# Jet-shaped toy quadcopter: product brief

## Who it is for
- Children from 8 years, and parents buying a first aircraft to fly.
- They want the look of a fighter jet with the easy hover of a quadcopter. Our brand sells it online as a complete set.

## What is in the box
- A radio-controlled toy quadcopter shaped like a twin-engined fighter jet, and its remote.
- Three battery packs, one spare propeller per rotor, a small screwdriver and a charging lead.

## Goals
- Hovers for 7 minutes on a charge, and a child changes the pack by hand.
- Holds its height and place when the sticks are let go.
- Obeys the remote at 50 m in the open.
- Flown into a wall, the body touches first, never a rotor. The pack stays on.
- All rotors stop on one press, on a lost signal and when one is blocked.

## Limits
- Aircraft: at most 280 x 210 x 70 mm, and 60 g ready to fly.
- Remote: at most 155 x 115 x 50 mm with its sticks, for small hands. It runs on two AA cells (IEC LR6).
- A pack charges through USB-C from a 5 V USB-A charger, within 90 minutes, also while the aircraft flies on another.
- Use: dry, calm air, 0 to 40 °C, indoors and out.
- Safety: IEC 62115 for electric toys. The remote's battery compartment opens only with a tool, and its fastener cannot get lost.

## Volume, cost and maker
- 200,000 sets a year.
- Factory price: 14 US dollars a set, packed.
- Made under contract by a toy factory that moulds plastic and foam. Its moulds fill no wall under 0.7 mm. Its final line only presses, sticks, plugs and screws; soldering happens elsewhere.

---

## What the limits ask for

The aircraft may weigh 60 g, so each rotor carries at most 15 g in a hover. Climbing and correcting need clearly more thrust than that. For the structure I take a hard landing on one motor at ten times gravity, with the 49 g that the pieces below add up to: 0.049 kg x 98 m/s² = 4.8 N, say 5 N.

## Design decisions

**1. The foam is skin, rotor guard and bumper in one.** A hollow ABS jet with two 1 mm skins over 130 cm² weighs 27 g and brings the aircraft to about 67 g. Solid expanded polypropylene (EPP) weighs 159 cm³ x 55 g/l = 8.7 g, and springs back after a knock. The rotors turn in round openings in it, so no separate guards are needed round their tips. At the height of the blades an opening is 51.9 mm across and a propeller 45 mm, which leaves just over 3.4 mm at the tip.

**2. The rotors stand in a plus, not an X.** They sit at 51 mm to front and rear and 42 mm to the sides, 66 mm from neighbour to neighbour. An X with the same spacing puts the front pair at 33 mm each way. Even with the jet's outline stretched to 210 x 280 mm, those centres lie only 23 mm from the notch where the strake meets the wing, and an opening needs 26 mm. In a plus, the front rotor fits behind the nose and the side rotors fit the wings.

**3. Brushed coreless motors drive the propellers directly.** A 7 x 16 mm motor gives 1 mN m at 32,000 rpm and 1.5 A, and its propeller lifts 21 g there. Four lift 84 g, 1.7 times the aircraft's 49 g. A half-spent cell leaves about 72 g, or 1.47 times. A hover needs 0.6 mN m. Brushless motors would be more efficient, but need six transistors each, 24 in place of four, and the factory price rules them out. Gearing would add a gear pair and a shaft bearing per rotor. The motors' own bushes carry the thrust.

**4. One ABS cross carries all four motors.** Separate arms would each need a joint at the hub, where the bending is greatest. Each arm is an upturned channel 4 mm wide and 3.2 mm deep, with the motor's leads inside. Outside the haunch at its root, its section modulus is 4.4 mm³ and the lever to the motor 22.5 mm. The landing case gives 5 x 22.5 / 4.4 = 26 MPa, and ABS yields at about 40. Thrust adds only 1 MPa. Each can is pressed up into a cup against a collar, which takes the thrust.

**5. The pack hangs under the hub and slides on towards the nose.** Seven minutes at 9 W take 1.05 Wh. A 3.7 V, 350 mAh cell holds 1.3 Wh, and 85% of that is 1.1 Wh. In the nose, a 14 g pack 100 mm ahead of the rotors' middle would move the centre of mass 14 x 100 / 49 = 29 mm, and the nose is only 22 mm wide against the pack's 26 mm. Four hooks enter keyhole slots and slide 5.5 mm forwards, onto the battery contacts. A nose-first crash therefore drives them home. Three foam legs keep the pack 6.75 mm off the floor, and the fins still end at 60 mm.

**6. Each pack has its own charger.** One charger in the aircraft would be cheaper, but would ground it while a spare pack charges. At 0.3 A, 350 mAh takes about 70 minutes, plus the slower end of the charge. The charger reads the cell's temperature and works only from 0 to 45 °C. The cell is rated 25C, or 8.7 A, and the contacts 7 A, against 6 A at full throttle and 4 x 1.7 = 6.8 A at the controller's limit. Stronger motors would therefore need stronger contacts.

**7. Sensors and aerials get a clear view.** A barometer under an open-cell foam pad holds height. An optical sensor holds place; it sits on an ear of the flight board, because the pack covers the middle of the underside. A quarter wave at 2.4 GHz is 31 mm. Both aerials are wires led away from the boards' copper: one under the foam between two openings, one along the remote's front wall.

**8. The remote stacks its board over the cells.** In front of the board, the two cells would add about 30 mm to a depth of 103 mm, past the 115 mm limit; behind it they would fill the gap between the grips. Stacked, the remote is 45 mm high over its sticks. Posts back the board under the sticks, and ribs near the four inner buttons. The cell door's screw has a 1.4 mm waist in a 1.6 mm hole, which its 2 mm thread cannot slip through.

**9. Every stop ends at the motors' four transistors.** A stop press, a lost signal or the power switch turns them off, and resistors hold them off during reset. The controller measures each motor's current and limits it to 1.7 A. A motor that stays there counts as blocked, and all four stop.

## How each family is made

- **Foam body:** EPP beads fused by steam in a two-part mould, with 1° of draft in the openings.
- **Frame, pack holder, cover, pack cases, remote shells, door, caps and buttons:** injection-moulded ABS. At 200,000 sets a year the moulds pay, and snaps, channels and screw bosses come free. Most of these need no slides; the pack base needs two.
- **Propellers:** injection-moulded polypropylene in two hands, 1.6 million a year. The blades are 0.7 mm thick over their outer 10 mm, the least the factory fills.
- **Boards:** FR-4, populated and tested before the final line.
- **Barometer pad, cell tape and pack label:** die cut.
- **Bought:** motors, cells, connectors, switches, stick modules, sensors, lights, cell contacts, screws, screwdriver and charging lead.

## Leads, assembly and service

Each motor's two leads climb its cup, follow the arm and end in a keyed plug under the flight board. The remote's lower shell comes with its contacts in place and the cell lead soldered to them. The final line therefore solders nothing.

1. Stick the barometer pad into the frame and press in the motors.
2. Put in the flight board, plug in the motors and screw on the pack holder.
3. Lower the foam over the frame's four posts and screw on the cover, which squeezes the foam by 0.3 mm.
4. Press on the propellers.
5. Take each cell, already soldered to its charge board, lay both in the pack base, snap on the lid and label it.
6. Press the caps onto the sticks, load the remote's upper shell with buttons and board, plug in the cell lead and screw on the lower shell. Add cells and door.
7. Slide on a pack, pair, calibrate and hover.

Propellers pull off their shafts. Four screws free the foam. With the pack off, four more open the electronics.

## Check against the brief

- **Aircraft size:** met, 251 x 183 x 60 mm against 280 x 210 x 70 mm.
- **Aircraft mass:** 49 g by calculation, without the grilles that the openings still need and the larger cell that comes with them; to be confirmed on the scales.
- **Hover of 7 minutes:** 1.1 Wh / 9 W gives 7.3 minutes. The margin is thin, and the grilles will use it up, so they call for a larger cell; to be tested.
- **Pack changed by hand:** it takes a 5.5 mm slide and no tool; whether a child has the force is to be tested.
- **Holding height and place:** to be tested.
- **50 m of control:** to be tested; hands and motor noise cost range.
- **Body touches first:** met. The side rotors' tips reach 64.5 mm from the middle and the wings 91.5 mm. To the rear it is 73.5 against 98.5 mm.
- **Pack stays on in a crash:** to be tested.
- **Rotor stops:** to be tested. At full throttle, a fresh cell's 4.2 V can bring an unblocked motor to 1.7 A too, and all four would stop in the air. The controller must tell the two apart, for instance by voltage: a blocked motor takes 1.7 A at only 1.7 x 0.65 = 1.1 V.
- **Remote size:** met, 138 x 103 x 45 mm against 155 x 115 x 50 mm. It takes two AA cells. Whether small hands reach its sticks and buttons is to be tried with children.
- **Charging within 90 minutes:** about 70 by calculation, plus the slower end of the charge; to be tested. With the larger cell, the current must rise above 0.3 A to keep to this.
- **0 to 40 °C:** the charger's window ends at 45 °C, which on a 40 °C day leaves 5 °C for the pack's own heat; whether charging stays within that has to be worked out. Flight in the cold and in the heat is to be tested.
- **Safety:** missed, because a finger can reach the blades through the openings. For IEC 62115, the door needs a tool and keeps its screw; the rest is to be tested.
- **Factory price:** not costed; parts, moulding, assembly and packing have to be added up against the 14 dollars before release. Brushed motors, four transistors, one-piece foam and the one-piece frame serve it.

One thing I do not accept: the openings are open above and below, so a finger can reach a blade. Before release, each needs a grille on both sides that keeps a child's finger off the blades, the upper one removable with the screwdriver to change a propeller. The width of their gaps and their distance from the blades have to be worked out, and so has their hold, as the foam holds no screw. The upper ones must arch over the side propellers' hubs, which stand nearly 4 mm above the wing at the openings' outer edge; the lower ones must pass the arms and the motor cups. Motors, cell, pack and charging current must be sized again for the grilles' mass and the lift they cost. The model has none of these changes yet: its openings still lack grilles, and its motors, cell and pack are still the ones described above.

Trade-offs I accept:
- Thick, round-edged blades cost some lift.
- Climb weakens as the cell empties.
- A blow of about 8 N on one motor bends its arm for good.

Still open: with a stick hard in one corner, its cap's hem just touches the joystick's housing. The hem must be cut back until it clears.

design.py (build123d, millimetres) builds the pieces and their assembly, and ends with product, the parts list, where each made piece names the folder of its shop programs. Its other words: bodies: what moves as one, the first standing still; joins: how the copies of a body hold; joints: a tree, each at 0 in the pose drawn; holds_by: the pair that keeps a setting, or hand, or load; followers: pushed along until they touch; cables: drawn only; order: each copy with the way it comes from, and how far; show: about six seconds of the product at work; beside: lies by the product; limbs: a latch, tab or flap that bends as part of its piece; yearly: how many are made in a year; spec: the ratings, loads, sizes and flows of such a product; drives: what moves each axis; balances: it walks, flies, swims or balances. Part 1 of 2:

FILE: design.py
"""Foam fighter-jet quadcopter with its remote, packs, spare propellers, screwdriver and charging lead."""

import functools
import math

from build123d import *


# ------------------------------------------------------------------ rotors
ROTOR_X, ROTOR_Y = 42, 51
ARMS = {"front": (ROTOR_Y, -90), "left": (ROTOR_X, 0), "rear": (ROTOR_Y, 90), "right": (ROTOR_X, 180)}  # length, heading
BLADE_ANGLE = {"front": 32, "left": -26, "rear": -10, "right": -67}
MOTOR_D, MOTOR_L, END_CAP, MOTOR_TOP = 7, 16, 1.5, 27  # 716 coreless motor
SHAFT_D, SHAFT_OUT = 0.8, 8
PROP_Z = 29.8
PROP_BORE, PROP_GRIP = 0.86, 0.72  # a blind bore, and the circle within its three flats
PROP_HUB, PROP_NECK = (4.4, 3.2), (3, 6.2)  # diameter, height
BLADE_Z, BLADE_CAMBER = 1.7, 0.04
BLADE_WALL = 0.7
BLADE = [(1.4, 2.6, 30, 1.1), (3.5, 3.6, 30, 1.05), (6, 5.4, 27, 0.9), (9, 6.9, 23, 0.8),  # radius, chord, pitch angle, thickness
         *[(*row, BLADE_WALL) for row in ((12.5, 7.5, 19), (16, 7.2, 16), (19, 6, 14), (21, 4.4, 13), (22.1, 2.7, 12.5), (22.5, 1.2, 12.5))]]

# ------------------------------------------------------------------ foam body
HALF_SPAN, NOSE_Y, TAIL_Y, FIN_TOP = 91.5, -152, 98.5, 60
DECK_Z, BELLY_Z = 39, 23
OPENING_D, FOAM_DRAFT, FOAM_EDGE = 52, 1, 1.2
ROOT_THICK, THINNING = 10.5, 0.042
PLAN = [(8, -98.5, 4), (29.5, -78, 5), (43.5, -43, 4), (HALF_SPAN, -6.5, 5), (HALF_SPAN, 24.5, 3), (82, 34.5, 3),
        (33, 48.5, 5.5), (60.5, 71, 3), (60.5, 96.5, 2.5), (12, 84, 2), (8, 89, 2)]  # right half: x, y, corner radius
CROWN = [(-105, 1.2, 0.24), (-50, 0.4, 0.16), (0, 0, 0.115), (50, 0.5, 0.108), (105, 1.8, 0.108)]  # y, drop of the deck, its fall to the side
BELLY = [(8, -95), (27.3, -76.5), (40.5, -43.5), (32, -24), (22, 0), (31, 27), (29, 39), (13, 45), (12, 83)]
RAMP = [(-62, BELLY_Z), (-86, 31)]  # the belly rises to the nose: y, z
CHINE_Z, SPINE_FOOT = 34, 34.6
NOSE = [(NOSE_Y, 1.2, 33.3, 34.8), (-151, 3.2, 32.4, 35.8), (-148, 4.9, 31.8, 36.6), (-142, 6.5, 31.3, 37), (-132, 8.2, 30.9, 37.2),
        (-120, 9.5, 30.6, 37.3), (-107, 10.5, 30.3, 37.3), (-93, 11, 30, 37)]  # y, half width, bottom, top
SPINE = [(-150, 1.2, 35.4), (-147.5, 3.6, 37.8), (-142, 5.3, 39.6), (-132, 7.2, 41.6), (-119, 8.6, 43), (-104, 9.5, 43.8),
         (-90, 9.5, 43.6), (-80, 8.2, 42.4), (-72, 6, 40.5)]  # y, half width, top
CANOPY_Y, CANOPY_Z, CANOPY, CANOPY_PITCH = -107, 38.7, (29.5, 8.2), 1
FIN_X, FIN_ROOT, FIN_PLINTH = 31.8, 34, 39
FIN_FOOT, FIN_TIP = (9.6, 28.5, 72), (5.6, 45, 65.5)  # thickness, front, back
FLUTES_Y = (50.5, 59.5)
ENGINE_X, ENGINE_Z, COWL, COWL_Y = 11.3, 31.5, (8, 9.2), (68, 90)
NOZZLE = [(6.4, 2.7), (4.8, 5.5), (2.6, 6.6)]  # a quarter of its facets
LEG_TOP, LEG_SOLE = (28, 44, 31, 43), (35.5, 39.5, 34, 38)  # x0, x1, y0, y1
LEG_KNEE = 8
NOSE_LEG_TOP, NOSE_LEG_SOLE = (-4.5, 4.5, -104, -91), (-2.5, 2.5, -100, -94)
GROOVE_W, GROOVE_DEEP = 1.7, 0.7
GROOVES = [
    [(42.3, 25), (42.3, 39.5), (77.2, 30.7), (87, 20.5), (87, 4), (83.8, 0.5), (83.8, -8), (74.5, -15), (64, -11)],
    [(42.3, 29), (77.2, 20.2), (87, 12)], [(53.7, 36.6), (53.7, 26.3)], [(53.7, 31.5), (77.2, 25.4)],
    [(77.2, 30.7), (77.2, 20.2)], [(66, 0), (83.8, 0.5)],
    [(61.5, -15), (61.5, -24), (28.5, -50), (28.5, -40.5), (45, -24.5)],
    [(20, -63), (21.3, -69.5), (15.5, -74), (15.5, -76.5), (21, -80.5), (13.5, -88), (12, -85.5), (12.5, -80), (11.3, -72)],
    [(23, 83.3), (56.8, 91.7), (56.8, 72.5), (42, 60.5)],
    [(39, 81.5), (51.4, 84.6), (51.4, 74), (39, 64), (39, 81.5)],
    [(8, 15), (8, 29)], [(8, -15), (8, -29)]]
NOSE_SEAM = [(0, -138.5), (2, -136), (4.2, -139), (6, -137), (9, -140.5)]
CHINE_SEAM = (7.7, -138.2)  # where that seam runs down the side
HUB_PLAY, SIDE_GAP, PLUNGER_WELL, FOAM_SQUEEZE, TONGUE_ROOM = 0.3, 22, 11, 0.3, 0.6
VENT_DEEP, PIN_VENT_D, CORE_VENT_D = 0.3, 1.6, 7  # the marks that the mould's steam vents leave
PIN_VENTS, RIDGE_VENTS = [(29, -65), (32.5, -29.5), (15, -22), (39, 30.3)], [(5, -20.5)]  # right half
TAIL_VENT, COWL_VENT_Y = (45.2, 76), 82.5
LEG_PANEL = (6.5, 9, 22, 0.6)  # width, from, to, depth
FOAM_DENSITY = 55  # grams a litre, expanded polypropylene

# ------------------------------------------------------------------ frame, holder, cover
WALL = 1.05
HUB_W, HUB_L, HUB_R = 29, 48, 3
HOLDER_Z, SEAM_Z, FRAME_TOP, BOARD_T = 17.5, 23, 28, 0.8
BOARD_Z = SEAM_Z - BOARD_T
ARM_W, ARM_TOP, CHANNEL_W = 4, 26.2, 1.75
HAUNCH_L, RIB_HEEL, SWITCH_WELL = 5, (2, 4), 5.6  # each arm rises to the deck, and its flanges run on under it as ribs
RIB_Z = {ROTOR_X: 24.4, ROTOR_Y: 25}  # their lower edge, by the arm's length: the long ones pass over the radio
NOTCH_DEEP, BOARD_PLAY = 1.6, 0.2  # the ribs' heels locate the board in four notches, through which the leads pass
NIB_D, NIB_GAP, NIBS_BACK = 1.2, 0.9, (9, 16)  # pairs that pinch the leads in the channel, from the motor's axis
CUP_D, CUP_FOOT = 9.7, 9.5
GRIP_D, GRIP_L = 6.9, 6  # the circle within four crush ribs, and their straight length, below which they fade out
COLLAR_D, COLLAR_H, COLLAR_HOLE = 7.4, 1.2, 4.4
SLIT_W, SLIT_TOP, EAR_W, EAR_OUT, EAR_Z = 3, 19.2, 4, 5.8, (20.1, 27.3)
CUP_SEAT = [(MOTOR_TOP, 7.04, GRIP_D, 0.55), (MOTOR_TOP - GRIP_L, 7.17, GRIP_D, 0.43), (CUP_FOOT, 7.4, 7.12, 0.21)]  # z, bore, within the ribs, their width
CUP_SLITS = [(0, SLIT_TOP), (90, SLIT_TOP), (-90, SLIT_TOP), (180, CUP_FOOT + 2)]  # heading, top; the short one lets the leads in
DUCT_OUT, DUCT_FOOT = 6.3, 12.5
POST_X, POST_Y, POST_D, POST_TOP = 10.8, 14, 3.6, 34.8
CORNER_X, CORNER_Y, CORNER_D, CORNER_SEAT = 11.4, 20.8, 4.8, 21
SCREW_D, SCREW_L, PILOT_D, CLEAR_D, HEAD_ROOM = 1.4, 6, 1.1, 1.6, 3.1
KEY_Y, KEY_L, KEY_H = 11, 3, 1.5
LAMP_OFFSET, LAMP_INSET, LAMP_WINDOW = 4.8, 2.2, (3, 1.8)
SOCKET_INSET, SOCKET_OFFSET = {ROTOR_X: 6.5, ROTOR_Y: 14}, 1.5  # from the middle, by the arm's length, and to its side
POD_W, SENSOR_D, SENSOR_H, LENS_D, LENS_H = 9, 6, 3, 2.6, 1.2  # the optical sensor sits on an ear of the board
POD_AT = (-18, (POD_W - HUB_L) / 2)
GUARD_X, GUARD_T, GUARD_GAP = 10.8, 1.7, 0.3  # two toes that only a pack put in the wrong way round meets
COVER_W, COVER_L, COVER_EAR, COVER_Z, COVER_T = 24, 34.4, 3.5, 37.8, 1.2
TONGUE_W, TONGUE_Z, TONGUE_T, TONGUE_ROOT, TONGUE_SLIT = 14, 38.9, 1.1, 13, 0.8
COVER_BOSS_D, COVER_BOSS_FOOT, COVER_SEAT = 5.2, 34, 36
POWER_SWITCH_H, SWITCH_TRAVEL, PLUNGER_GAP, TONGUE_BEND = 5, 0.25, 0.3, 2.5
PLUNGER_D, BACKING_D = 3, 2.6  # a post backs the board under the switch
TONGUE_STOP = (8, 0.8)  # width, travel
BAROMETER_AT, BAROMETER_H, PAD_SIZE, PAD_T = (-7, 8.5), 1, 6, 4
AERIAL_AT, AERIAL_D, AERIAL_BEND = (12, 9), 0.6, 2  # a stiff quarter-wave wire
AERIAL_SLOT_Y, AERIAL_SLOT = 14.5, (1.7, 3.3)  # its way out through the holder's wall: width, depth
AERIAL_HEADING, AERIAL_RUN = 60, 18  # under the foam between two openings, away from the board's copper

# ------------------------------------------------------------------ battery pack
PACK_W, PACK_L, PACK_H, PACK_SEAM, PACK_WALL, LID_TOP = 26, 45, 10.5, 5, 1.1, 1.2
HOOK_X, HOOKS_Y, HOOK_L, HOOK_W, HOOK_STEM, HOOK_GAP, HOOK_HEAD = 7.8, (10.8, -12.6), 5, 2.5, 1.1, 1.3, 1.1
PACK_Z, PACK_SLIDE, HOOK_ROOM, HOOK_PLAY = HOLDER_Z + WALL - HOOK_GAP - PACK_H, 5.5, 1.5, 0.2
PACK_TURN = 180  # the pack slides on towards the nose, so that a crash drives its hooks home
LOOP_Y, LOOP_L, LOOP_TOP, LOOP_EYE, BARB = 11.5, 6.4, 10, (3.8, 6.6, 8.8), 0.35  # eye: length, from, to
BARB_TOP, LOOP_IN, LOOP_T = LOOP_EYE[2] - 0.15, 0.3, 1.2  # each loop stands on a sunken strip of the side
LOOP_FACE = PACK_W / 2 - LOOP_IN - LOOP_T  # its inner face
DIMPLE_Y, DIMPLE_D, DIMPLE_DEEP = 12.5, 2.8, 0.75
CHARGE_LAMP_AT, CHARGE_LAMP_D = (0, 19.4), 1.2
LATCH_W, LATCH_ARM, LATCH_TIP, LATCH_SLIT, PIP_H = 7, 10, 2, 1, 0.85  # the holder's tongue bends 0.6 and lets go at 7 N
LABEL_Y, LABEL, LABEL_T, SOFT_CORNER = -3.5, (8, 21.5), 0.15, 1
USB_AT, USB_SHELL, USB_MOUTH = (-5.4, 19.6), (8.94, 3.16), (8.34, 2.56)  # USB Type-C receptacle
CONTACT_AT, CONTACT_BODY, CONTACT_PITCH, BLADE_T, BLADE_OFFSET, CONTACT_DEEP = (5.1, 19.2), (7.4, 4.2), 2.4, 0.4, 0.5, 3
BLADE_L, BLADE_POINT = 2.8, (0.1, 0.6)  # a blade's leading end: thickness, length
BLADE_CLEAR = 0.3  # between the blades and the lid's notch, while a hand presses the pack flat against the holder
BLADE_REACH = BOARD_Z - (HOLDER_Z - CONTACT_DEEP + BLADE_CLEAR)  # from the board to the blades' ends
BLADE_SLOT = [(0.95, 2.1), (0.45, 1.2), (0.16, 0.3), (0.16, -0.1), (0.4, -0.6), (0.4, -1.2)]  # half width, y: flared mouth, contacts, end
CHARGER_Z, CHARGER_W, CHARGER_Y, SOCKET_H = 2.6, 22.6, (11.7, 21.2), 6.8
CELL_SIZE, CELL_Y, TAPE, TAPE_T = (20, 32, 7), -5.1, (15, 26), 0.5  # 702030 pouch with its protection strip, and room to swell a tenth
CELL_TABS, CELL_TAB_END, CELL_TAB_T = [(1.8, 2.4), (5.1, 0.8), (8.4, 2.4)], 15, 0.2  # x and width of plus, thermistor and minus

# ------------------------------------------------------------------ remote
RIM = [(0, 29.5), (24, 29.1), (42, 27.3), (53.3, 23), (60, 14.8), (64.3, 2), (67.5, -15), (69, -34), (67.3, -51), (63, -63.5), (56, -71),
       (47, -73), (39.5, -68.5), (33.5, -59), (26.5, -50), (16, -44.4), (0, -42.5)]  # right half, at the seam
FACE = [(0, 26), (24, 25.5), (41, 23.7), (51, 20), (57, 13.2), (61.1, 1.3), (64, -15), (65, -33), (63, -48.5), (59.6, -59), (54.7, -65),
        (48.5, -66.7), (42.8, -62.5), (37, -54), (29, -45.8), (17, -40.5), (0, -38.7)]  # right half, at the face
REMOTE_H, REMOTE_SEAM, FACE_R, BEVEL_H, SHELL = 30, 9, 245, 4.2, 2
GRIP_V, GRIP_R = -20, 130  # from there the face curves down over the grips
UNDERSIDE = [(0, 5), (0.7, 3.3), (2.5, 1.6), (5.5, 0.5), (REMOTE_SEAM, 0)]  # z, inset
LIP_H, LIP_IN = 1.3, 1.05
STICK_U, PIVOT_Z, STICK_TILT, BEZEL_TILT = 37.5, 26.5, 25, 6
BEZEL_FOOT, BEZEL_RING, BEZEL_H, BEZEL_DOME, GATE, GATE_R = 19.3, (17.5, 16.2), 2.8, 6.3, 21.4, 6
GATE_RIM = (1.8, 0.5)  # width, height
SKIRT_R, SKIRT_HEM, CAP_WALL, KNOB_R, KNOB_H, NECK_R, KNOB_DOTS = 10.8, 10, 1.1, 5.7, 18, (6.8, 5.5), 12
LEVER_D, LEVER_FLAT, LEVER_H, LEVER_HELD, JAW_GRIP, JAW_RIB = 3, 1, 14.5, 6, 0.05, 0.08
GIMBAL_SIZE, GIMBAL_TOP, POT_AT, YOKE_D, YOKE_L, CROSS_PIN = 12, 3.4, 7, 5.2, 10, 1.5
BUTTONS = [(-10.8, -3), (10.8, -3), (-10.8, -17), (10.8, -17), (-21.7, -26.3), (21.7, -26.3)]
BUTTON_D, BUTTON_FLANGE, BUTTON_TOP, BUTTON_SEAT, KEY_SWITCH_H = 10, 1, 30.5, 26, 5
BUTTON_Z = BUTTON_SEAT - 0.3  # the flange stays clear of its seat, so that no switch is held down
LAMP_AT, LAMP_Z = (0, -27.3), 25.5
RADIO_Z, RADIO_T, RADIO_CORNER = 19, 1.2, 1.5
RADIO_OUTLINE = [(22, 19.5), (22, 13), (49, 13), (49, -28), (28, -33)]  # right half
RADIO_SCREWS, SHELL_SCREWS = [(17, 15.5), (38, -24)], [(28, 20), (53, -45)]  # right side
RADIO_SOCKET, RADIO_AERIAL = (44, -14), (-11, 13.5)
RADIO_AERIAL_WAY = (4, 11.5, 19)  # up, ahead and along the front wall, clear of the board's copper
BIG_SCREW_D, BIG_SCREW_L, BIG_PILOT, BIG_CLEAR, BIG_HEAD_ROOM, BIG_BOSS = 2, 6, 1.6, 2.3, 4.4, 4.6
SHELL_SEAT, SHELL_POST, STICK_POST = 12.6, 14, 6
AA_D, AA_L, AA_Z, AA_V = 14.3, 50.3, 9.1, (-12.4, 2.4)  # IEC LR6
BAY_L, BAY_W, BAY_TOP, BAY_WALL, CONTACT_T, CONTACT_PIP = 55.8, 29.4, 16.5, 1.3, 0.4, 0.5
BAY_V = sum(AA_V) / 2
SOLDER_TAB, SOLDER_TAB_Z = (2.6, 4.6), 12  # width, length; it points out through the bay's end
DOOR_L, DOOR_V, DOOR_T, DOOR_SLIDE, DOOR_TAB, DOOR_SCREW_V = 68, (-26, 12), 1.5, 1.6, (15, 6), 15.5
DOOR_SCREW_L, DOOR_THREAD, DOOR_WAIST = 12, 5.2, 1.4  # a captive screw, as IEC 62115 asks
DOOR_WEB, DOOR_BOSS = (1.9, 3.1), 6.4  # the web that keeps the screw: from, to
DOOR_SEAT, DOOR_WELL = DOOR_WEB[0] + DOOR_SCREW_L - DOOR_THREAD, DOOR_BOSS + DOOR_SLIDE + 0.2
DOOR_TAB_Z = SHELL + 0.15

# ------------------------------------------------------------------ where the loose things lie: x, y, heading
REMOTE_AT = (-102.8, -103.3, 120.8)
PACK_FACE_DOWN, PACK_FACE_UP = (59.2, -75.6, -5), (92.4, -77.3, 180)
SPARES = [(31, -145, -60, 0), (36.2, -166.5, -62, 75), (6.5, -187.5, 0, -65), (14, -154.6, -41, -35)]  # and roll
DRIVER_AT, USB_A_AT, USB_C_AT = (44.3, -151, -82.5), (85.5, -166, -115), (86, -120, 115)
HANDLE_D, HANDLE_L, DRIVER_D, DRIVER_L = 6.2, 45, 2, 40
DRIVER_REST = (2.8, 2.6)  # height and slope at which it lies on its collar and tip
USB_A, USB_A_GRIP, USB_C, USB_C_GRIP, LEAD_D = (12, 4.5, 13), (14, 7.5, 14), (8.25, 2.4, 7.5), (10.5, 5.5, 14), 2.6  # width, height, length

BASE = (Align.CENTER, Align.CENTER, Align.MIN)
CUT = Mode.SUBTRACT


# ================================================================== features
def four(x, y):
    return [(x, y), (-x, y), (-x, -y), (x, -y)]


def both_sides(half):
    """Points of the right half, and their mirror images in reverse."""
    return [*half, *[(-x, y) for x, y in reversed(half) if x]]


def polar(length, heading, offset=0):
    a = math.radians(heading)
    return (length * math.cos(a) - offset * math.sin(a), length * math.sin(a) + offset * math.cos(a))


def across(y):
    """The plane at y in which x runs to the side and z up."""
    return Plane.XZ.offset(-y)


def pin(d, z0, z1, draft=0.0, mode=Mode.ADD):
    """A round boss or hole at the current locations, d across at z0 and narrowing towards z1."""
    high = abs(z1 - z0)
    radii = (d / 2, d / 2 - high * math.tan(math.radians(draft)))
    with Locations((0, 0, min(z0, z1))):
        if draft:
            Cone(*(radii if z1 > z0 else radii[::-1]), high, align=BASE, mode=mode)
        else:
            Cylinder(d / 2, high, align=BASE, mode=mode)


def pad(w, l, z0, z1, draft=0.0, r=0.0, mode=Mode.ADD):
    """A rectangular boss or pocket at the current locations, w by l at z0 and narrowing towards z1."""
    with BuildPart(mode=Mode.PRIVATE) as prism:
        with BuildSketch(Plane((0, 0, z0), x_dir=(1, 0, 0), z_dir=(0, 0, z1 - z0))):
            RectangleRounded(w, l, r) if r else Rectangle(w, l)
        extrude(amount=abs(z1 - z0), taper=draft)
    add(prism.part, mode=mode)


def pilot(d, z0, z1):
    """A cored hole for a thread-forming screw, with its lead-in at z0."""
    pin(d + 0.05, z0, z1, 0.6, CUT)
    pin(d + 0.6, z0, z0 + math.copysign(0.35, z1 - z0), 45, CUT)


def turned(profile):
    """A round body about z from its (radius, z) corners."""
    with BuildPart() as body:
        with BuildSketch(Plane.XZ):
            Polygon(*profile, align=None)
        revolve(axis=Axis.Z)
    return body.part


def between(rows, count):
    """Rows at even steps on curves that pass through the given ones and never overshoot them."""
    steps = [math.dist(a[:2], b[:2]) for a, b in zip(rows, rows[1:])]
    rates = [[(v - u) / h for u, v in zip(a, b)] for a, b, h in zip(rows, rows[1:], steps)]
    slopes = [rates[0], *([2 * p * q / (p + q) if p * q > 0 else 0 for p, q in zip(a, b)] for a, b in zip(rates, rates[1:])), rates[-1]]
    out = []
    for i in range(count):
        s, k = i * sum(steps) / (count - 1), 0
        while k < len(steps) - 1 and s > steps[k]:
            s, k = s - steps[k], k + 1
        t, h = s / steps[k], steps[k]
        out.append([(1 + 2 * t) * (1 - t) ** 2 * a + t * (1 - t) ** 2 * h * p + t * t * (3 - 2 * t) * b + t * t * (t - 1) * h * q
                    for a, b, p, q in zip(rows[k], rows[k + 1], slopes[k], slopes[k + 1])])
    return out


# ================================================================== foam body
def arch(half, foot, top, power):
    """One curve over the width of a section; power 2 is an ellipse, 4 is full."""
    turns = [math.radians(a) for a in (0, 8, 22, 45, 68)]
    right = [(half * math.cos(t) ** (2 / power) - 0.03 * abs(top - foot) * math.sin(t) * math.cos(t),
              foot + (top - foot) * math.sin(t) ** (2 / power)) for t in turns]
    points = both_sides([*right, (0, top)])
    return Edge.make_spline([Vector(p) for p in points], parameters=list(range(len(points))))


def grooves(paths, width):
    """The plan of panel lines along the paths, on both sides."""
    with BuildSketch() as lines:
        for path in paths:
            for a, b in zip(path, path[1:]):
                SlotCenterPoint(((a[0] + b[0]) / 2, (a[1] + b[1]) / 2), b, width)
        mirror(about=Plane.YZ)
    return lines.sketch


def cover_plan(play=0.0):
    with BuildSketch() as plan:
        Rectangle(COVER_W + 2 * play, COVER_L + 2 * play)
        with Locations(four(POST_X, POST_Y)):
            Circle(COVER_EAR + play)
    return plan.sketch


@functools.cache
def wing_blank(lift=0.0, floor=None):
    """The crowned slab from which wing, strakes and tailplanes are cut; with floor, the room from there up to it."""
    stations = (-100, -65, -35, -15, 0, 15, 35, 65, 100)
    with BuildPart() as blank:
        for y, drop, fall in CROWN:
            top = [(x, DECK_Z + lift - drop - fall * (math.hypot(x, 10) - 10)) for x in stations]
            under = [(x, z - ROOT_THICK + THINNING * math.hypot(x, 10)) for x, z in top]
            with BuildSketch(across(y)):
                with BuildLine():
                    Spline(under)
                    if floor is None:
                        Spline(top)
                        Line(top[0], under[0])
                        Line(top[-1], under[-1])
                    else:
                        Polyline(under[0], (stations[0], floor), (stations[-1], floor), under[-1])
                make_face()
        loft()
    return blank.part


@functools.cache
def belly():
    with BuildPart() as block:
        with BuildSketch(Plane.XY.offset(BELLY_Z)):
            Polygon(*both_sides(BELLY), align=None)
        extrude(amount=7.6, taper=-4)
        with BuildSketch(Plane.YZ):
            Polygon(*RAMP, (-110, RAMP[-1][1]), (-110, 10), (RAMP[0][0], 10), align=None)
        extrude(amount=60, both=True, mode=CUT)
    return block.part


@functools.cache
def spine():
    """The fairing that carries the canopy."""
    with BuildPart() as fairing:
        for y, half, top in between(SPINE, 22):
            with BuildSketch(across(y)):
                with BuildLine():
                    add(arch(half, SPINE_FOOT, top, 2.2))
                    Line((-half, SPINE_FOOT), (half, SPINE_FOOT))
                make_face()
        loft()
    return fairing.part


@functools.cache
def nose():
    with BuildPart() as cone:
        for y, half, bottom, top in between(NOSE, 22):
            with BuildSketch(across(y)):
                with BuildLine():
                    add([arch(half, CHINE_Z, top, 3), arch(half, CHINE_Z, bottom, 3)])
                make_face()
        loft()
        add(spine())
        seam = extrude(Plane.XY.offset(CHINE_Z + 3.4) * grooves([NOSE_SEAM], 2), amount=12, mode=Mode.PRIVATE)
        add(seam - Pos(0, 0, -GROOVE_DEEP) * spine(), mode=CUT)
        with Locations(both_sides([CHINE_SEAM])):
            pin(2.4, BELLY_Z, DECK_Z, mode=CUT)
        keel = Plane((0, CANOPY_Y, CANOPY_Z), x_dir=(0, 1, math.tan(math.radians(CANOPY_PITCH))), z_dir=(-1, 0, 0))
        with BuildSketch(keel):
            Ellipse(*CANOPY)
            split(bisect_by=Plane.XZ, keep=Keep.BOTTOM)
        revolve(axis=Axis(keel.origin, keel.x_dir))
    return cone.part


@functools.cache
def fin():
    """One fin about its own middle plane: a tapered, fluted blade on a low plinth."""
    with BuildPart() as blade:
        for z, (thick, front, back) in ((FIN_ROOT, FIN_FOOT), (FIN_TOP, FIN_TIP)):
            with BuildSketch(Plane.XY.offset(z)):
                with Locations((0, (front + back) / 2)):
                    Rectangle(thick, back - front)
        loft()
        fillet(blade.edges().filter_by(lambda e: e.center().Z > FIN_ROOT + 1), 1.3)
        for side in (1, -1):
            for y in FLUTES_Y:
                low, high = Vector(side * (FIN_FOOT[0] / 2 + 0.3), y, FIN_ROOT), Vector(side * (FIN_TIP[0] / 2 + 0.3), y, FIN_TOP)
                with Locations(Plane(low + (high - low) * 0.15, z_dir=high - low)):
                    Cylinder(1, 25, align=BASE, mode=CUT)
        with Locations((0, (FIN_FOOT[1] + FIN_FOOT[2]) / 2)):
            pad(FIN_FOOT[0] + 0.5, FIN_FOOT[2] - FIN_FOOT[1] + 0.5, FIN_ROOT - 0.5, FIN_PLINTH, 3, 1)
    return blade.part


@functools.cache
def engine():
    """A dummy engine about its own axis: oval cowl and faceted, slit nozzle."""
    with BuildPart() as pod:
        with BuildSketch(across(COWL_Y[0])):
            Ellipse(*COWL)
        extrude(amount=COWL_Y[0] - COWL_Y[1])
        fillet(pod.edges().group_by(Axis.Y)[-1], 0.8)
        with BuildPart(mode=CUT):
            with Locations((0, COWL_VENT_Y)):
                pin(CORE_VENT_D, 0, COWL[1] + 1)
            with BuildSketch(across(COWL_Y[0])):
                with Locations((0, -VENT_DEEP)):
                    Ellipse(*COWL)
            extrude(amount=COWL_Y[0] - COWL_Y[1], mode=CUT)
        upper, waist = both_sides(NOZZLE), NOZZLE[0][0] + 0.2
        with BuildSketch(across(COWL_Y[1])):
            Polygon((waist, 0), *upper, (-waist, 0), *[(x, -z) for x, z in reversed(upper)], align=None)
        extrude(amount=COWL_Y[1] - TAIL_Y)
        chamfer(pod.edges().group_by(Axis.Y)[-1], 0.9)
        with BuildSketch(Plane.YZ):
            Polygon((TAIL_Y - 0.5, 0), (TAIL_Y + 0.1, -0.8), (TAIL_Y + 0.1, 0.8), align=None)
        extrude(amount=10, both=True, mode=CUT)
        with BuildSketch(across(COWL_Y[1])):
            Polygon((waist - 0.6, 0), (waist + 0.1, -0.9), (waist + 0.1, 0.9), align=None)
            mirror(about=Plane.YZ)
        extrude(amount=COWL_Y[1] - TAIL_Y, mode=CUT)
    return pod.part


def leg(top, sole):
    """A landing leg shaped like a faired wheel."""
    knee = [s + (t - s) * 0.7 for t, s in zip(top, sole)]
    with BuildPart() as strut:
        for z, (x0, x1, y0, y1) in ((0, sole), (LEG_KNEE, knee), (32.5, top)):
            with BuildSketch(Plane.XY.offset(z)):
                with Locations(((x0 + x1) / 2, (y0 + y1) / 2)):
                    RectangleRounded(x1 - x0, y1 - y0, 1.5)
        loft(ruled=True)
    return strut.part


def rear_leg():
    """With a sunken panel in its outer side."""
    strut, (wide, low, high, deep) = leg(LEG_TOP, LEG_SOLE), LEG_PANEL
    with BuildPart() as panel:
        with Locations((LEG_TOP[1], sum(LEG_TOP[2:]) / 2)):
            pad(wide, wide, low, high)
        add(Pos(-deep, 0) * strut, mode=CUT)
    return strut - panel.part


def vent_marks():
    with BuildPart() as marks:
        for places, d in ((PIN_VENTS, PIN_VENT_D), ([TAIL_VENT], CORE_VENT_D)):
            with Locations(both_sides(places)):
                pin(d, DECK_Z - 7, DECK_Z + 1)
        add(wing_blank(-VENT_DEEP), mode=CUT)
    return marks.part


@functools.cache
def make_foam_body():
    with BuildPart() as body:
        add(wing_blank())
        with BuildSketch(Plane.XY.offset(BELLY_Z - 1)) as plan:
            Polygon(*both_sides([p[:2] for p in PLAN]), align=None)
            for x, y, radius in PLAN:
                if radius:
                    fillet([v for v in plan.vertices() if math.hypot(abs(v.X) - x, v.Y - y) < 0.01], radius)
        extrude(amount=20, taper=FOAM_DRAFT, mode=Mode.INTERSECT)
        fillet([edge for skin in body.faces().sort_by(SortBy.AREA)[-2:] for edge in skin.edges()], FOAM_EDGE)
        panel_lines = extrude(Plane.XY.offset(28) * grooves(GROOVES, GROOVE_W), amount=14, mode=Mode.PRIVATE)
        add(panel_lines - wing_blank(-GROOVE_DEEP) - wing_blank(-5), mode=CUT)
        add(vent_marks(), mode=CUT)
        add([nose(), belly()])
        with Locations((FIN_X, 0), (-FIN_X, 0)):
            add(fin())
        with Locations((ENGINE_X, 0, ENGINE_Z), (-ENGINE_X, 0, ENGINE_Z)):
            add(engine())
        add([rear_leg(), rear_leg().mirror(Plane.YZ), leg(NOSE_LEG_TOP, NOSE_LEG_SOLE)])
        # the ridge that continues the cover's tongue, and the cover's recess
        ridge = TONGUE_Z + TONGUE_T - 0.2
        pad(TONGUE_W, 2 * ROTOR_Y - 40, COVER_Z, ridge, 3)
        with Locations(both_sides(RIDGE_VENTS)):
            pin(PIN_VENT_D, ridge, ridge - VENT_DEEP, mode=CUT)
        extrude(Plane.XY.offset(COVER_Z) * cover_plan(HUB_PLAY), amount=3, mode=CUT)
        with Locations((0, -3 * COVER_L / 8)):  # room for the pressed tongue's tip, and its stop
            pad(TONGUE_W + 2 * TONGUE_SLIT, COVER_L / 4 + 2 * HUB_PLAY, COVER_Z, COVER_Z - TONGUE_ROOM, 2, mode=CUT)
        with Locations([polar(*arm) for arm in ARMS.values()]):
            pin(OPENING_D + 0.5, 48, 20, FOAM_DRAFT, CUT)
        # the hub's seat, on which the cover's screws squeeze the foam; the ways of the side arms; the wells for posts and plunger
        seat = FRAME_TOP - FOAM_SQUEEZE
        pad(HUB_W + 2 * HUB_PLAY + 0.4, ROTOR_Y * 1.4, BELLY_Z - 1, seat, 2, mode=CUT)
        pad(ROTOR_X * 1.2, SIDE_GAP, BELLY_Z - 1, seat, 2, mode=CUT)
        with Locations(four(POST_X, POST_Y)):
            pin(COVER_BOSS_D + 0.6, COVER_Z, seat, FOAM_DRAFT, CUT)
        pin(PLUNGER_WELL, COVER_Z, seat, FOAM_DRAFT, CUT)
    return body.part


# ================================================================== frame, holder, cover, propellers
def hub_edge(length):
    """How far out the hub's wall stands along the arm of that length."""
    return (HUB_W if length == ROTOR_X else HUB_L) / 2


@functools.cache
def motor_cup():
    """The outside of a cup about the motor's axis; the arm comes from -x."""
    with BuildPart() as cup:
        pin(CUP_D, SEAM_Z, FRAME_TOP, 1)
        pin(CUP_D, SEAM_Z, CUP_FOOT, 0.6)
        pin(COLLAR_D, FRAME_TOP, FRAME_TOP + COLLAR_H, 5)
        for z in EAR_Z:
            pad(EAR_W, 2 * EAR_OUT, SEAM_Z, z, 1, 0.5)
        with Locations((-DUCT_OUT / 2, 0)):
            pad(DUCT_OUT, ARM_W, SEAM_Z, DUCT_FOOT, 0.6)
    return cup.part


@functools.cache
def motor_seat():
    """The room in a cup: a drafted bore up to the collar, less four ribs along the pull, which begin with a lead-in."""
    with BuildPart() as room:
        for z, bore, grip, wide in CUP_SEAT:
            with BuildSketch(Plane.XY.offset(z)):
                Circle(bore / 2)
                with PolarLocations(grip / 2, 4, 45):
                    Rectangle(1, wide, align=(Align.MIN, Align.CENTER), mode=CUT)
        loft(ruled=True)
        pin(MOTOR_D + 0.7, CUP_FOOT, CUP_FOOT + 1.5, 15)
    return room.part


def cup_slit(top):
    """Towards +x, with radial sides; it narrows upwards."""
    with BuildPart() as slit:
        for z in (CUP_FOOT, top):
            with BuildSketch(Plane.XY.offset(z)):
                Polygon(*[(x, side * (SLIT_W * x / CUP_D - 0.02 * (z - CUP_FOOT))) for x, side in ((2.5, -1), (6, -1), (6, 1), (2.5, 1))], align=None)
        loft(ruled=True)
    return slit.part


def arm_root(length):
    """For an arm along x: the haunch outside the hub's wall, and two ribs from there to the well round the switch."""
    edge, low = hub_edge(length), RIB_Z[length]
    wall, deck, heel = edge - WALL / 2, FRAME_TOP - WALL / 2, edge - WALL - RIB_HEEL[0]
    with BuildPart() as haunch:
        pad(2 * (edge + HAUNCH_L), ARM_W, SEAM_Z, FRAME_TOP, 1)
        with BuildSketch(Plane.XZ):
            Polygon((wall, SEAM_Z), (edge + HAUNCH_L - 0.1, ARM_TOP), (edge - 0.1, FRAME_TOP), (wall, FRAME_TOP), align=None)
        extrude(amount=ARM_W, both=True, mode=Mode.INTERSECT)
    with BuildPart() as ribs:
        pad(2 * edge, ARM_W + 0.3, deck, SEAM_Z, 1)
        with BuildSketch(Plane.XZ):
            Polygon((SWITCH_WELL / 2, low), (edge - WALL - RIB_HEEL[1], low), (heel, SEAM_Z), (wall, SEAM_Z), (wall, deck), (SWITCH_WELL / 2, deck), align=None)
        extrude(amount=ARM_W, both=True, mode=Mode.INTERSECT)
    return [haunch.part, ribs.part]


@functools.cache
def make_cross_frame():
    deck = FRAME_TOP - WALL
    with BuildPart() as frame:
        pad(HUB_W, HUB_L, SEAM_Z, FRAME_TOP, 1, HUB_R)
        pad(2 * ROTOR_X, ARM_W, SEAM_Z, ARM_TOP, 1)
        pad(ARM_W, 2 * ROTOR_Y, SEAM_Z, ARM_TOP, 1)
        pad(HUB_W - 2 * WALL, HUB_L - 2 * WALL, SEAM_Z, deck, 1, HUB_R - WALL, CUT)
        pad(SWITCH_WELL + 2 * WALL, SWITCH_WELL + 2 * WALL, deck, RIB_Z[ROTOR_X], 1, WALL)
        for length, heading in ARMS.values():
            edge = hub_edge(length)
            with Locations(Rot(0, 0, heading)):
                add(arm_root(length))
                with Locations((length, 0)):
                    add(motor_cup())
                    # the motor's seat under the collar, and the slits that show its can
                    add(motor_seat(), mode=CUT)
                    pin(COLLAR_HOLE, FRAME_TOP + COLLAR_H, MOTOR_TOP, 2, CUT)
                    add([Rot(0, 0, turn) * cup_slit(top) for turn, top in CUP_SLITS], mode=CUT)
                # the leads' way up the cup, under the arm, through the hub's wall and down between the ribs' heels
                with Locations((edge - WALL - BOARD_PLAY - NOTCH_DEEP / 2, 0)):
                    pad(NOTCH_DEEP - BOARD_PLAY, ARM_W, SEAM_Z, BOARD_Z, 10)
                for start, end, top in ((SWITCH_WELL / 2 + WALL, edge - WALL, deck), (edge - WALL - 1, length - CUP_D / 2 + 0.2, ARM_TOP - WALL)):
                    with Locations(((start + end) / 2, 0)):
                        pad(end - start, CHANNEL_W + 0.15, DUCT_FOOT, top, 0.55, mode=CUT)
                with Locations([(length - back, side * (NIB_GAP + NIB_D) / 2) for back in NIBS_BACK for side in (1, -1)]):
                    pin(NIB_D, ARM_TOP - WALL, SEAM_Z, 3)
                with Locations((edge, LAMP_OFFSET)):
                    pad(3, LAMP_WINDOW[0], SEAM_Z, SEAM_Z + LAMP_WINDOW[1], mode=CUT)
        pad(SWITCH_WELL + 0.1, SWITCH_WELL + 0.1, RIB_Z[ROTOR_X], deck, 1, mode=CUT)
        pin(PLUNGER_D + 1.5, deck, FRAME_TOP, mode=CUT)
        with Locations(four(HUB_W / 2, KEY_Y)):
            pad(3, KEY_L + 0.2, SEAM_Z, SEAM_Z + KEY_H + 0.1, mode=CUT)
        with Locations(four(POST_X, POST_Y)):
            pin(POST_D, FRAME_TOP, POST_TOP - 0.3, 1)
            pin(POST_D - 0.25, POST_TOP - 0.3, POST_TOP, 45)
            pilot(PILOT_D, POST_TOP, COVER_SEAT - SCREW_L - 1)
        with Locations(four(CORNER_X, CORNER_Y)):
            pin(CORNER_D + 0.3, deck, SEAM_Z, 1)
            pilot(PILOT_D, SEAM_Z, FRAME_TOP)
    return frame.part


def tray_plan(by=0.0):
    """The hub's outline with the optical sensor's ear, moved inwards."""
    with BuildSketch() as plan:
        RectangleRounded(HUB_W - 2 * by, HUB_L - 2 * by, HUB_R - by)
        with Locations((POD_AT[0] / 2, POD_AT[1])):
            SlotCenterToCenter(-POD_AT[0], POD_W - 2 * by)
        fillet(plan.vertices().sort_by_distance((by - HUB_W / 2, POD_AT[1] + POD_W / 2 - by, 0))[0], 0.5 + by)
    return plan.sketch


def aerial_slot():
    """Open at the holder's rim, so that it passes up round the wire."""
    wide, deep = AERIAL_SLOT
    with Locations(((HUB_W - WALL) / 2, AERIAL_SLOT_Y)):
        pad(3, wide, SEAM_Z, SEAM_Z - deep, 5, mode=CUT)


@functools.cache
def make_pack_holder():
    """The tray that closes the hub and carries the pack."""
    floor = HOLDER_Z + WALL
    with BuildPart() as tray:
        extrude(Plane.XY.offset(SEAM_Z) * tray_plan(), amount=HOLDER_Z - SEAM_Z, taper=1)
        extrude(Plane.XY.offset(SEAM_Z) * tray_plan(WALL), amount=floor - SEAM_Z, taper=1, mode=CUT)
        with Locations(POD_AT):
            pin(LENS_D + 1.4, HOLDER_Z, floor, 15, CUT)
        aerial_slot()
        with Locations(four((HUB_W - WALL) / 2, KEY_Y)):
            pad(WALL, KEY_L, SEAM_Z, SEAM_Z + KEY_H, 5)
        with Locations(four(CORNER_X, CORNER_Y)):
            pin(CORNER_D + 0.3, floor, BOARD_Z, 1)
            pin(HEAD_ROOM + 0.1, HOLDER_Z, CORNER_SEAT, 1, CUT)
            pin(CLEAR_D, CORNER_SEAT, BOARD_Z, mode=CUT)
        pin(BACKING_D, floor, BOARD_Z - 0.1, 2)
        with Locations(Rot(0, 0, PACK_TURN)):
            # keyhole slots for the pack's hooks
            for side in (1, -1):
                for y in HOOKS_Y:
                    with Locations((side * (HOOK_X - (HOOK_W - HOOK_STEM) / 2), y - PACK_SLIDE / 2)):
                        pad(HOOK_STEM + 2 * HOOK_PLAY, HOOK_L + PACK_SLIDE + 2 * HOOK_PLAY, HOLDER_Z, floor, mode=CUT)
                    with Locations((side * HOOK_X, y - PACK_SLIDE)):
                        pad(HOOK_W + 2 * HOOK_PLAY, HOOK_L + 2 * HOOK_PLAY, HOLDER_Z, floor + HOOK_ROOM, mode=CUT)
            with Locations((CONTACT_AT[0], CONTACT_AT[1] + 0.4)):
                pad(CONTACT_BODY[0] - 0.6, CONTACT_BODY[1] - 0.4, HOLDER_Z, floor, mode=CUT)
            # the sprung tongue whose pip clicks into the pack's dimple
            with Locations(both_sides([((LATCH_W + LATCH_SLIT) / 2, DIMPLE_Y + (LATCH_TIP - LATCH_ARM) / 2)])):
                pad(LATCH_SLIT, LATCH_ARM + LATCH_TIP, HOLDER_Z, floor, mode=CUT)
            with Locations((0, DIMPLE_Y + LATCH_TIP + LATCH_SLIT / 2)):
                pad(LATCH_W + 2 * LATCH_SLIT, LATCH_SLIT, HOLDER_Z, floor, mode=CUT)
            with Locations((0, DIMPLE_Y)):
                pin(DIMPLE_D + 0.5, HOLDER_Z, HOLDER_Z - PIP_H, 40)
            # turned end for end, a pack would reach 1.8 further back: it lands on these toes before its hooks enter
            root, toe = (HUB_L - WALL) / 2, PACK_L / 2 + PACK_SLIDE + GUARD_GAP
            with Locations(both_sides([(GUARD_X, -(root + toe + GUARD_T) / 2)])):
                pad(GUARD_T, toe + GUARD_T - root, SEAM_Z, HOLDER_Z, 1)
            with Locations(both_sides([(GUARD_X, -toe - GUARD_T / 2)])):
                pad(GUARD_T, GUARD_T, SEAM_Z, PACK_Z + PACK_H - HOOK_GAP - HOOK_HEAD, 1)
    return tray.part


@functools.cache
def make_top_cover():
    top, crest = COVER_Z + COVER_T, TONGUE_Z + TONGUE_T
    with BuildPart() as cover:
        extrude(Plane.XY.offset(COVER_Z) * cover_plan(), amount=COVER_T)
        chamfer(cover.edges().group_by(Axis.Z)[-1], 0.25)
        with Locations((0, TONGUE_ROOT - COVER_L / 2)):
            pad(TONGUE_W + 2 * TONGUE_SLIT, COVER_L, COVER_Z, top, mode=CUT)
        pad(TONGUE_W, COVER_L - 0.6, TONGUE_Z, crest, 8)
        with Locations((POST_X - 0.4, 0), (0.4 - POST_X, 0)):
            pad(1.2, 2 * POST_Y, top, top - 0.25, 30, mode=CUT)
        with Locations(four(POST_X, POST_Y)):
            pin(COVER_BOSS_D, COVER_Z, COVER_BOSS_FOOT, 1)
            pin(HEAD_ROOM, top, COVER_SEAT, 1, CUT)
            pin(CLEAR_D, COVER_SEAT, POST_TOP, mode=CUT)
            pin(POST_D, COVER_BOSS_FOOT, POST_TOP, 3, CUT)
        # the finger mark over the plunger
        with BuildSketch(Plane.XY.offset(crest)):
            for radius in (4.7, 2.8):
                Circle(radius + 0.3)
                Circle(radius - 0.3, mode=CUT)
            Polygon((0, 0), (3, 6), (-3, 6), align=None, mode=CUT)
            with Locations((0, 2.4)):
                Rectangle(0.6, 4.4)
        extrude(amount=-0.2, mode=CUT)
        pin(PLUNGER_D, TONGUE_Z, SEAM_Z + POWER_SWITCH_H + PLUNGER_GAP, 1)
        pad(TONGUE_STOP[0], 1.3, TONGUE_Z, FRAME_TOP + TONGUE_STOP[1], 0.6)  # meets the hub's deck just after the switch has closed
    return cover.part


def blade_section(chord, thick):
    """Four arcs, by three points each: the cambered upper and lower side, the round nose and the round tail."""
    half, rise = (chord - thick) / 2, BLADE_CAMBER * (chord - thick)
    return [*[[(-half, z), (0, rise + z), (half, z)] for z in (thick / 2, -thick / 2)],
            *[[(end * half, thick / 2), (end * chord / 2, 0), (end * half, -thick / 2)] for end in (1, -1)]]


def blade_plane(radius, angle):
    return Plane((radius, 0, BLADE_Z), x_dir=(0, *polar(1, angle)), z_dir=(1, 0, 0))


@functools.cache
def make_propeller_b():
    """Turns anticlockwise, seen from above."""
    with BuildPart() as blade:
        for radius, chord, angle, thick in between(BLADE, 16):
            with BuildSketch(blade_plane(radius, angle)):
                with BuildLine():
                    for points in blade_section(chord, thick):
                        ThreePointArc(*points)
                make_face()
        loft()
    with BuildPart() as propeller:
        pin(PROP_HUB[0], 0, PROP_HUB[1])
        pin(PROP_NECK[0], PROP_HUB[1], PROP_NECK[1], 1.5)
        with PolarLocations(0, 2):
            add(blade.part)
        # the shaft's end is the stop; the flats yield to it, and the hub round them hardly stretches
        with BuildSketch():
            Circle(PROP_BORE / 2)
            RegularPolygon(PROP_GRIP / 2, 3, major_radius=False, mode=Mode.INTERSECT)
        extrude(amount=MOTOR_TOP + SHAFT_OUT - PROP_Z, mode=CUT)
        pin(PROP_BORE + 0.6, 0, 0.4, 45, CUT)
        pin(1.5, PROP_NECK[1], PROP_NECK[1] - 0.3, 5, CUT)
    return propeller.part


def make_propeller_a():
    """Turns clockwise, seen from above."""
    with BuildPart() as propeller:
        add(make_propeller_b())
        mirror(about=Plane.XZ, mode=Mode.REPLACE)
    return propeller.part


# ================================================================== the aircraft's electrics
def make_flight_board():
    with BuildPart() as board:
        with BuildSketch() as plan:
            add(tray_plan(WALL + BOARD_PLAY))
            for length, heading in ARMS.values():
                with Locations(polar(hub_edge(length) - WALL - BOARD_PLAY, heading)):
                    RectangleRounded(2 * NOTCH_DEEP, ARM_W + BOARD_PLAY, 0.5, rotation=heading, mode=CUT)
            with Locations(four(CORNER_X, CORNER_Y)):
                Circle(CLEAR_D / 2, mode=CUT)
        extrude(amount=BOARD_T)
    return board.part


def make_motor():
    """Drawn can with its front bush, and the magnet on its tube; z = 0 is the front face."""
    r, hole = MOTOR_D / 2, SHAFT_D / 2 + 0.02
    return turned([(hole, 0.8), (1.2, 0.8), (1.2, 0), (r - 0.3, 0), (r, -0.3), (r, -MOTOR_L), (r - 0.3, -MOTOR_L), (r - 0.3, -0.4),
                   (1, -0.4), (1, -1.2), (2.4, -1.2), (2.4, -12.5), (hole, -12.5)])


def make_motor_end_cap():
    """Carries the brushes and the leads."""
    r = MOTOR_D / 2
    return turned([(0, -MOTOR_L - END_CAP), (r - 0.4, -MOTOR_L - END_CAP), (r - 0.1, -MOTOR_L - END_CAP + 0.3), (r - 0.1, -MOTOR_L), (r - 0.3, -MOTOR_L),
                   (r - 0.3, -14.5), (0.85, -14.5), (0.85, -15.5), (0, -15.5)])


def make_motor_rotor():
    """Shaft, commutator and self-supporting winding."""
    r = SHAFT_D / 2
    return turned([(0, SHAFT_OUT), (r - 0.1, SHAFT_OUT), (r, SHAFT_OUT - 0.3), (r, -12.55), (1, -12.55), (1, -12.9), (2.6, -12.9), (2.6, -1.5),
                   (3, -1.5), (3, -14), (0.8, -14), (0.8, -15.45), (0, -15.45)])


def make_screw(d, length, shank=None):
    """Pan-head thread-forming screw with a cross recess; shank: its own corners from head to point."""
    head, high = 0.95 * d, 0.83 * d
    shank = shank or [(d / 2, 0), (d / 2, 0.8 * d - length), (0.1 * d, -length)]
    with BuildPart() as screw:
        add(turned([(0, high), (0.68 * head, high), (head, 0.58 * high), (head, 0), *shank, (0, -length)]))
        for w, l in ((d, 0.25 * d), (0.25 * d, d)):
            pad(w, l, high, 0.35 * high, 5, mode=CUT)
    return screw.part


def make_door_screw():
    """Its thread is driven through the door's web once; the waist then slides there."""
    r, waist, thread = BIG_SCREW_D / 2, DOOR_WAIST / 2, DOOR_THREAD - DOOR_SCREW_L
    return make_screw(BIG_SCREW_D, DOOR_SCREW_L, [(waist, 0), (waist, thread), (r, thread), (r, 0.6 - DOOR_SCREW_L), (waist - 0.1, -DOOR_SCREW_L)])


def plug_plan(tight=0.0):
    """Molex Pico-EZmate, two ways at 1.2 pitch; the leads leave towards +x and one corner is the key."""
    half = 1.6 + tight
    with BuildSketch(Plane.XY.offset(0.3)) as plan:
        Polygon((1.75, half), (-1.1, half), (-1.6, half - 0.5), (-1.6, -half), (1.75, -half), align=None)
    return plan.sketch


def make_socket():
    with BuildPart() as socket:
        pad(4.5, 4.2, 0, 1.4)
        extrude(plug_plan(), amount=2, mode=CUT)
        with Locations((2, 0)):
            pad(1, 2.4, 0.3, 1.4, mode=CUT)
    return socket.part


def make_plug():
    with BuildPart() as plug:
        extrude(plug_plan(0.02), amount=1.3)
    return plug.part


def make_switch(size):
    """Tact switch body; its dome spring stays undrawn."""
    with BuildPart() as body:
        pad(size, size, 0, 3.4, 0, 0.3)
        pin(0.55 * size + 0.5, 2.2 - SWITCH_TRAVEL, 2.8, mode=CUT)
        pin(0.55 * size + 0.06, 2.8, 3.4, mode=CUT)
    return body.part


def make_switch_stem(size, high):
    with BuildPart() as stem:
        pin(0.55 * size + 0.44, 2.2, 2.8)
        pin(0.55 * size, 2.8, high)
    return stem.part


def make_blade_block():
    """Three-blade battery plug; it hangs under the board, and its blades are pointed towards the pack."""
    blade = [(BLADE_POINT[0] / 2, -BLADE_L / 2), (BLADE_T / 2, BLADE_POINT[1] - BLADE_L / 2), (BLADE_T / 2, BLADE_L / 2)]
    with BuildPart() as block:
        pad(*CONTACT_BODY, 0, HOLDER_Z + WALL + 0.1 - BOARD_Z)
        with BuildSketch():
            with Locations((0, BLADE_OFFSET)), GridLocations(CONTACT_PITCH, 0, 3, 1):
                Polygon(*both_sides(blade), align=None)
        extrude(amount=-BLADE_REACH)
    return block.part


def make_light():
    """Side-looking chip LED; it shines towards +x."""
    with BuildPart() as lamp:
        pad(0.8, 1.6, 0, 0.6)
        with Locations((0.3, 0)):
            pin(1.1, 0, 0.6)
    return lamp.part

def make_barometer():
    with BuildPart() as can:
        pad(2, 2.5, 0, BAROMETER_H, 0, 0.2)
        with Locations((0.4, 0.7)):
            pin(0.3, BAROMETER_H, BAROMETER_H - 0.3, mode=CUT)
    return can.part


def make_barometer_pad():
    """Stuck under the hub's deck; it covers the barometer's vent against the rotors' wash."""
    with BuildPart() as block:
        pad(PAD_SIZE, PAD_SIZE, 0, PAD_T, 0, SOFT_CORNER)
    return block.part


def make_optical_sensor():
    """Soldered under the board's ear; it looks down past the pack."""
    with BuildPart() as sensor:
        pin(SENSOR_D, 0, -SENSOR_H)
        pin(LENS_D, -SENSOR_H, -SENSOR_H - LENS_H)
    return sensor.part


# ================================================================== battery pack
@functools.cache
def make_pack_base():
    with BuildPart() as base:
        pad(PACK_W, PACK_L, PACK_SEAM, 0, 1, 1)
        chamfer(base.edges().group_by(Axis.Z)[0], 0.3)
        pad(PACK_W - 2 * PACK_WALL, PACK_L - 2 * PACK_WALL, PACK_SEAM, PACK_WALL, 1, 0.3, CUT)
        with Locations(four(LOOP_FACE + PACK_WALL / 2, LOOP_Y)):
            pad(PACK_WALL, LOOP_L + 2 * PACK_WALL, PACK_SEAM, PACK_WALL, -0.5)
        with Locations(four(PACK_W / 2, LOOP_Y)):
            pad(2 * LOOP_IN, LOOP_L, PACK_SEAM, 0, -0.6, mode=CUT)
        with Locations(four(LOOP_FACE + LOOP_T / 2, LOOP_Y)):
            pad(LOOP_T, LOOP_L, PACK_SEAM, LOOP_TOP, 0.5)
            pad(2, LOOP_EYE[0], *LOOP_EYE[1:], mode=CUT)
        with Locations(CHARGE_LAMP_AT):
            pin(CHARGE_LAMP_D, 0, PACK_WALL, mode=CUT)
        # ledges and ribs under the charge board, clear of the cell's tabs
        with Locations(both_sides([(CHARGER_W / 2, PACK_L / 2 - 5.5)])):
            pad(1.6, 10, PACK_WALL, CHARGER_Z)
        with Locations((USB_AT[0], PACK_L / 2 - 3.5)):
            pad(PACK_WALL, 6, PACK_WALL, CHARGER_Z)
        with Locations((-PACK_W / 4, CHARGER_Y[0] - 0.1)):
            pad(PACK_W / 2 - 2, PACK_WALL, PACK_WALL, CHARGER_Z)
    return base.part


@functools.cache
def make_pack_lid():
    ceiling, notch = PACK_H - LID_TOP, LOOP_FACE - 0.1
    with BuildPart() as lid:
        pad(PACK_W, PACK_L, PACK_SEAM, PACK_H, 1, 1)
        chamfer(lid.edges().group_by(Axis.Z)[-1], 0.3)
        pad(PACK_W - 2 * PACK_WALL, PACK_L - 2 * PACK_WALL, PACK_SEAM, ceiling, 1, 0.3, CUT)
        # the wall steps in behind each loop of the base, and carries its barb there
        with Locations(four(notch, LOOP_Y)):
            pad(2 * PACK_WALL, LOOP_L + 0.4 + 2 * PACK_WALL, ceiling, PACK_SEAM, 0.5)
        with Locations(four(notch + 1, LOOP_Y)):
            pad(2.1, LOOP_L + 0.5, PACK_H, PACK_SEAM, 0.5, mode=CUT)
        for y in (LOOP_Y, -LOOP_Y):
            with BuildSketch(across(y)):
                tip = LOOP_FACE + BARB + 0.05
                Polygon((notch - 0.2, LOOP_EYE[1] + 0.2), (tip, BARB_TOP - 0.4), (tip, BARB_TOP), (notch - 0.2, BARB_TOP), align=None)
                mirror(about=Plane.YZ)
            extrude(amount=LOOP_EYE[0] / 2 - 0.2, both=True)
        # four hooks, each over the window that moulds it
        for side in (1, -1):
            for y in HOOKS_Y:
                with Locations((side * (HOOK_X - (HOOK_W - HOOK_STEM) / 2), y)):
                    pad(HOOK_STEM, HOOK_L, PACK_H, PACK_H + HOOK_GAP)
                with Locations((side * HOOK_X, y)):
                    pad(HOOK_W, HOOK_L, PACK_H + HOOK_GAP, PACK_H + HOOK_GAP + HOOK_HEAD, 5)
                with Locations((side * (HOOK_X + HOOK_STEM / 2), y)):
                    pad(HOOK_W - HOOK_STEM, HOOK_L, ceiling, PACK_H, mode=CUT)
            with Locations((side * HOOK_X, 3 - PACK_L / 2)):
                pad(2, 1, PACK_H, PACK_H + 0.12, 45)
            with Locations((side * (CHARGER_W / 2 - 0.9), PACK_L / 2 - 5.2)):  # holds the board down
                pad(1.2, 1.4, ceiling, CHARGER_Z + BOARD_T, 1)
        with Locations((0, LABEL_Y)):
            pad(LABEL[0] + 0.4, LABEL[1] + 0.4, PACK_H, PACK_H - LABEL_T, 0, 1.2, CUT)
        with Locations((0, DIMPLE_Y)):
            pin(DIMPLE_D + 1.6, ceiling, PACK_H - DIMPLE_DEEP - 0.9, 30)
            pin(DIMPLE_D + 0.2, PACK_H, PACK_H - DIMPLE_DEEP, 12, CUT)
        with Locations(USB_AT):
            pad(USB_SHELL[0] + 0.4, USB_SHELL[1] + 0.4, PACK_H, ceiling, 0, 1.4, CUT)
        with Locations((CONTACT_AT[0], CONTACT_AT[1] + 1)):
            pad(CONTACT_BODY[0] + 0.4, CONTACT_BODY[1] + 2.4, PACK_H, ceiling, mode=CUT)
        with Locations((CONTACT_AT[0], PACK_L / 2 - 0.5)):
            pad(CONTACT_BODY[0] + 0.4, 2, PACK_H, PACK_H - CONTACT_DEEP, mode=CUT)
    return lid.part


def make_charge_board():
    with BuildPart() as board:
        with Locations((0, sum(CHARGER_Y) / 2)):
            pad(CHARGER_W, CHARGER_Y[1] - CHARGER_Y[0], 0, BOARD_T, 0, 0.5)
    return board.part


def make_pouch_cell():
    """Three flat nickel tabs leave its protection strip, and lie on pads under the charge board."""
    under, reach = CHARGER_Z - PACK_WALL - TAPE_T, CELL_TAB_END - CELL_Y
    with BuildPart() as cell:
        Box(*CELL_SIZE, align=BASE)
        fillet(cell.edges().filter_by(Axis.Y), 1.5)
        for x, wide in CELL_TABS:
            with Locations((x, reach / 2)):
                pad(wide, reach, under, under - CELL_TAB_T)
    return cell.part


def make_cell_tape():
    with BuildPart() as tape:
        pad(*TAPE, 0, TAPE_T, 0, SOFT_CORNER)
    return tape.part


def make_pack_label():
    with BuildPart() as label:
        pad(*LABEL, 0, LABEL_T, 0, SOFT_CORNER)
    return label.part


def make_usb_socket():
    with BuildPart() as socket:
        pad(*USB_SHELL, 0, SOCKET_H, 0, 1.5)
        pad(*USB_MOUTH, SOCKET_H, SOCKET_H - 6.2, 0, 1.2, CUT)
        pad(6.7, 0.7, 0.5, SOCKET_H - 1)
    return socket.part


def make_blade_socket():
    """The blades enter from the end."""
    with BuildPart() as socket:
        pad(*CONTACT_BODY, 0, SOCKET_H)
        with BuildSketch(Plane.XY.offset(SOCKET_H)):
            with GridLocations(CONTACT_PITCH, 0, 3, 1):
                Polygon(*both_sides(BLADE_SLOT[::-1]), align=None)
        extrude(amount=-CONTACT_DEEP, mode=CUT)
    return socket.part


# ================================================================== remote
def face_z(u, v=0.0):
    crown = GRIP_R - FACE_R + math.sqrt(FACE_R ** 2 - u * u)
    return REMOTE_H - GRIP_R + math.sqrt(crown ** 2 - min(v - GRIP_V, 0) ** 2)


def inset(points, by):
    """A clockwise outline moved inwards."""
    moved = []
    for before, (x, y), after in zip([points[-1], *points], points, [*points[1:], points[0]]):
        along = ((Vector(x, y) - Vector(before)).normalized() + (Vector(after) - Vector(x, y)).normalized()).normalized()
        moved.append((x + by * along.Y, y - by * along.X))
    return moved


def loop(half, by, z, crowned=False):
    """The closed curve through a half outline, moved inwards, in eight arcs; if crowned, z counts from the face's edge."""
    rim = both_sides(RIM) * 3  # three laps, so that the middle one has no ends
    run = [0.0]
    for a, b in zip(rim, rim[1:]):
        run.append(run[-1] + math.dist(a, b))
    points = [Vector(u, v, z + crowned * face_z(*edge)) for (u, v), edge in zip(inset(both_sides(half), by), both_sides(FACE))] * 3
    curve, lap = Edge.make_spline(points, parameters=run).geom_adaptor(), len(points) // 3
    ways = [Vector(curve.DN(t, 1)) for t in run]
    return Wire([Edge.make_spline(points[k:k + 5], [ways[k] * 1.001, ways[k + 4]], parameters=run[k:k + 5], scale=False) for k in range(lap, 2 * lap, 4)])
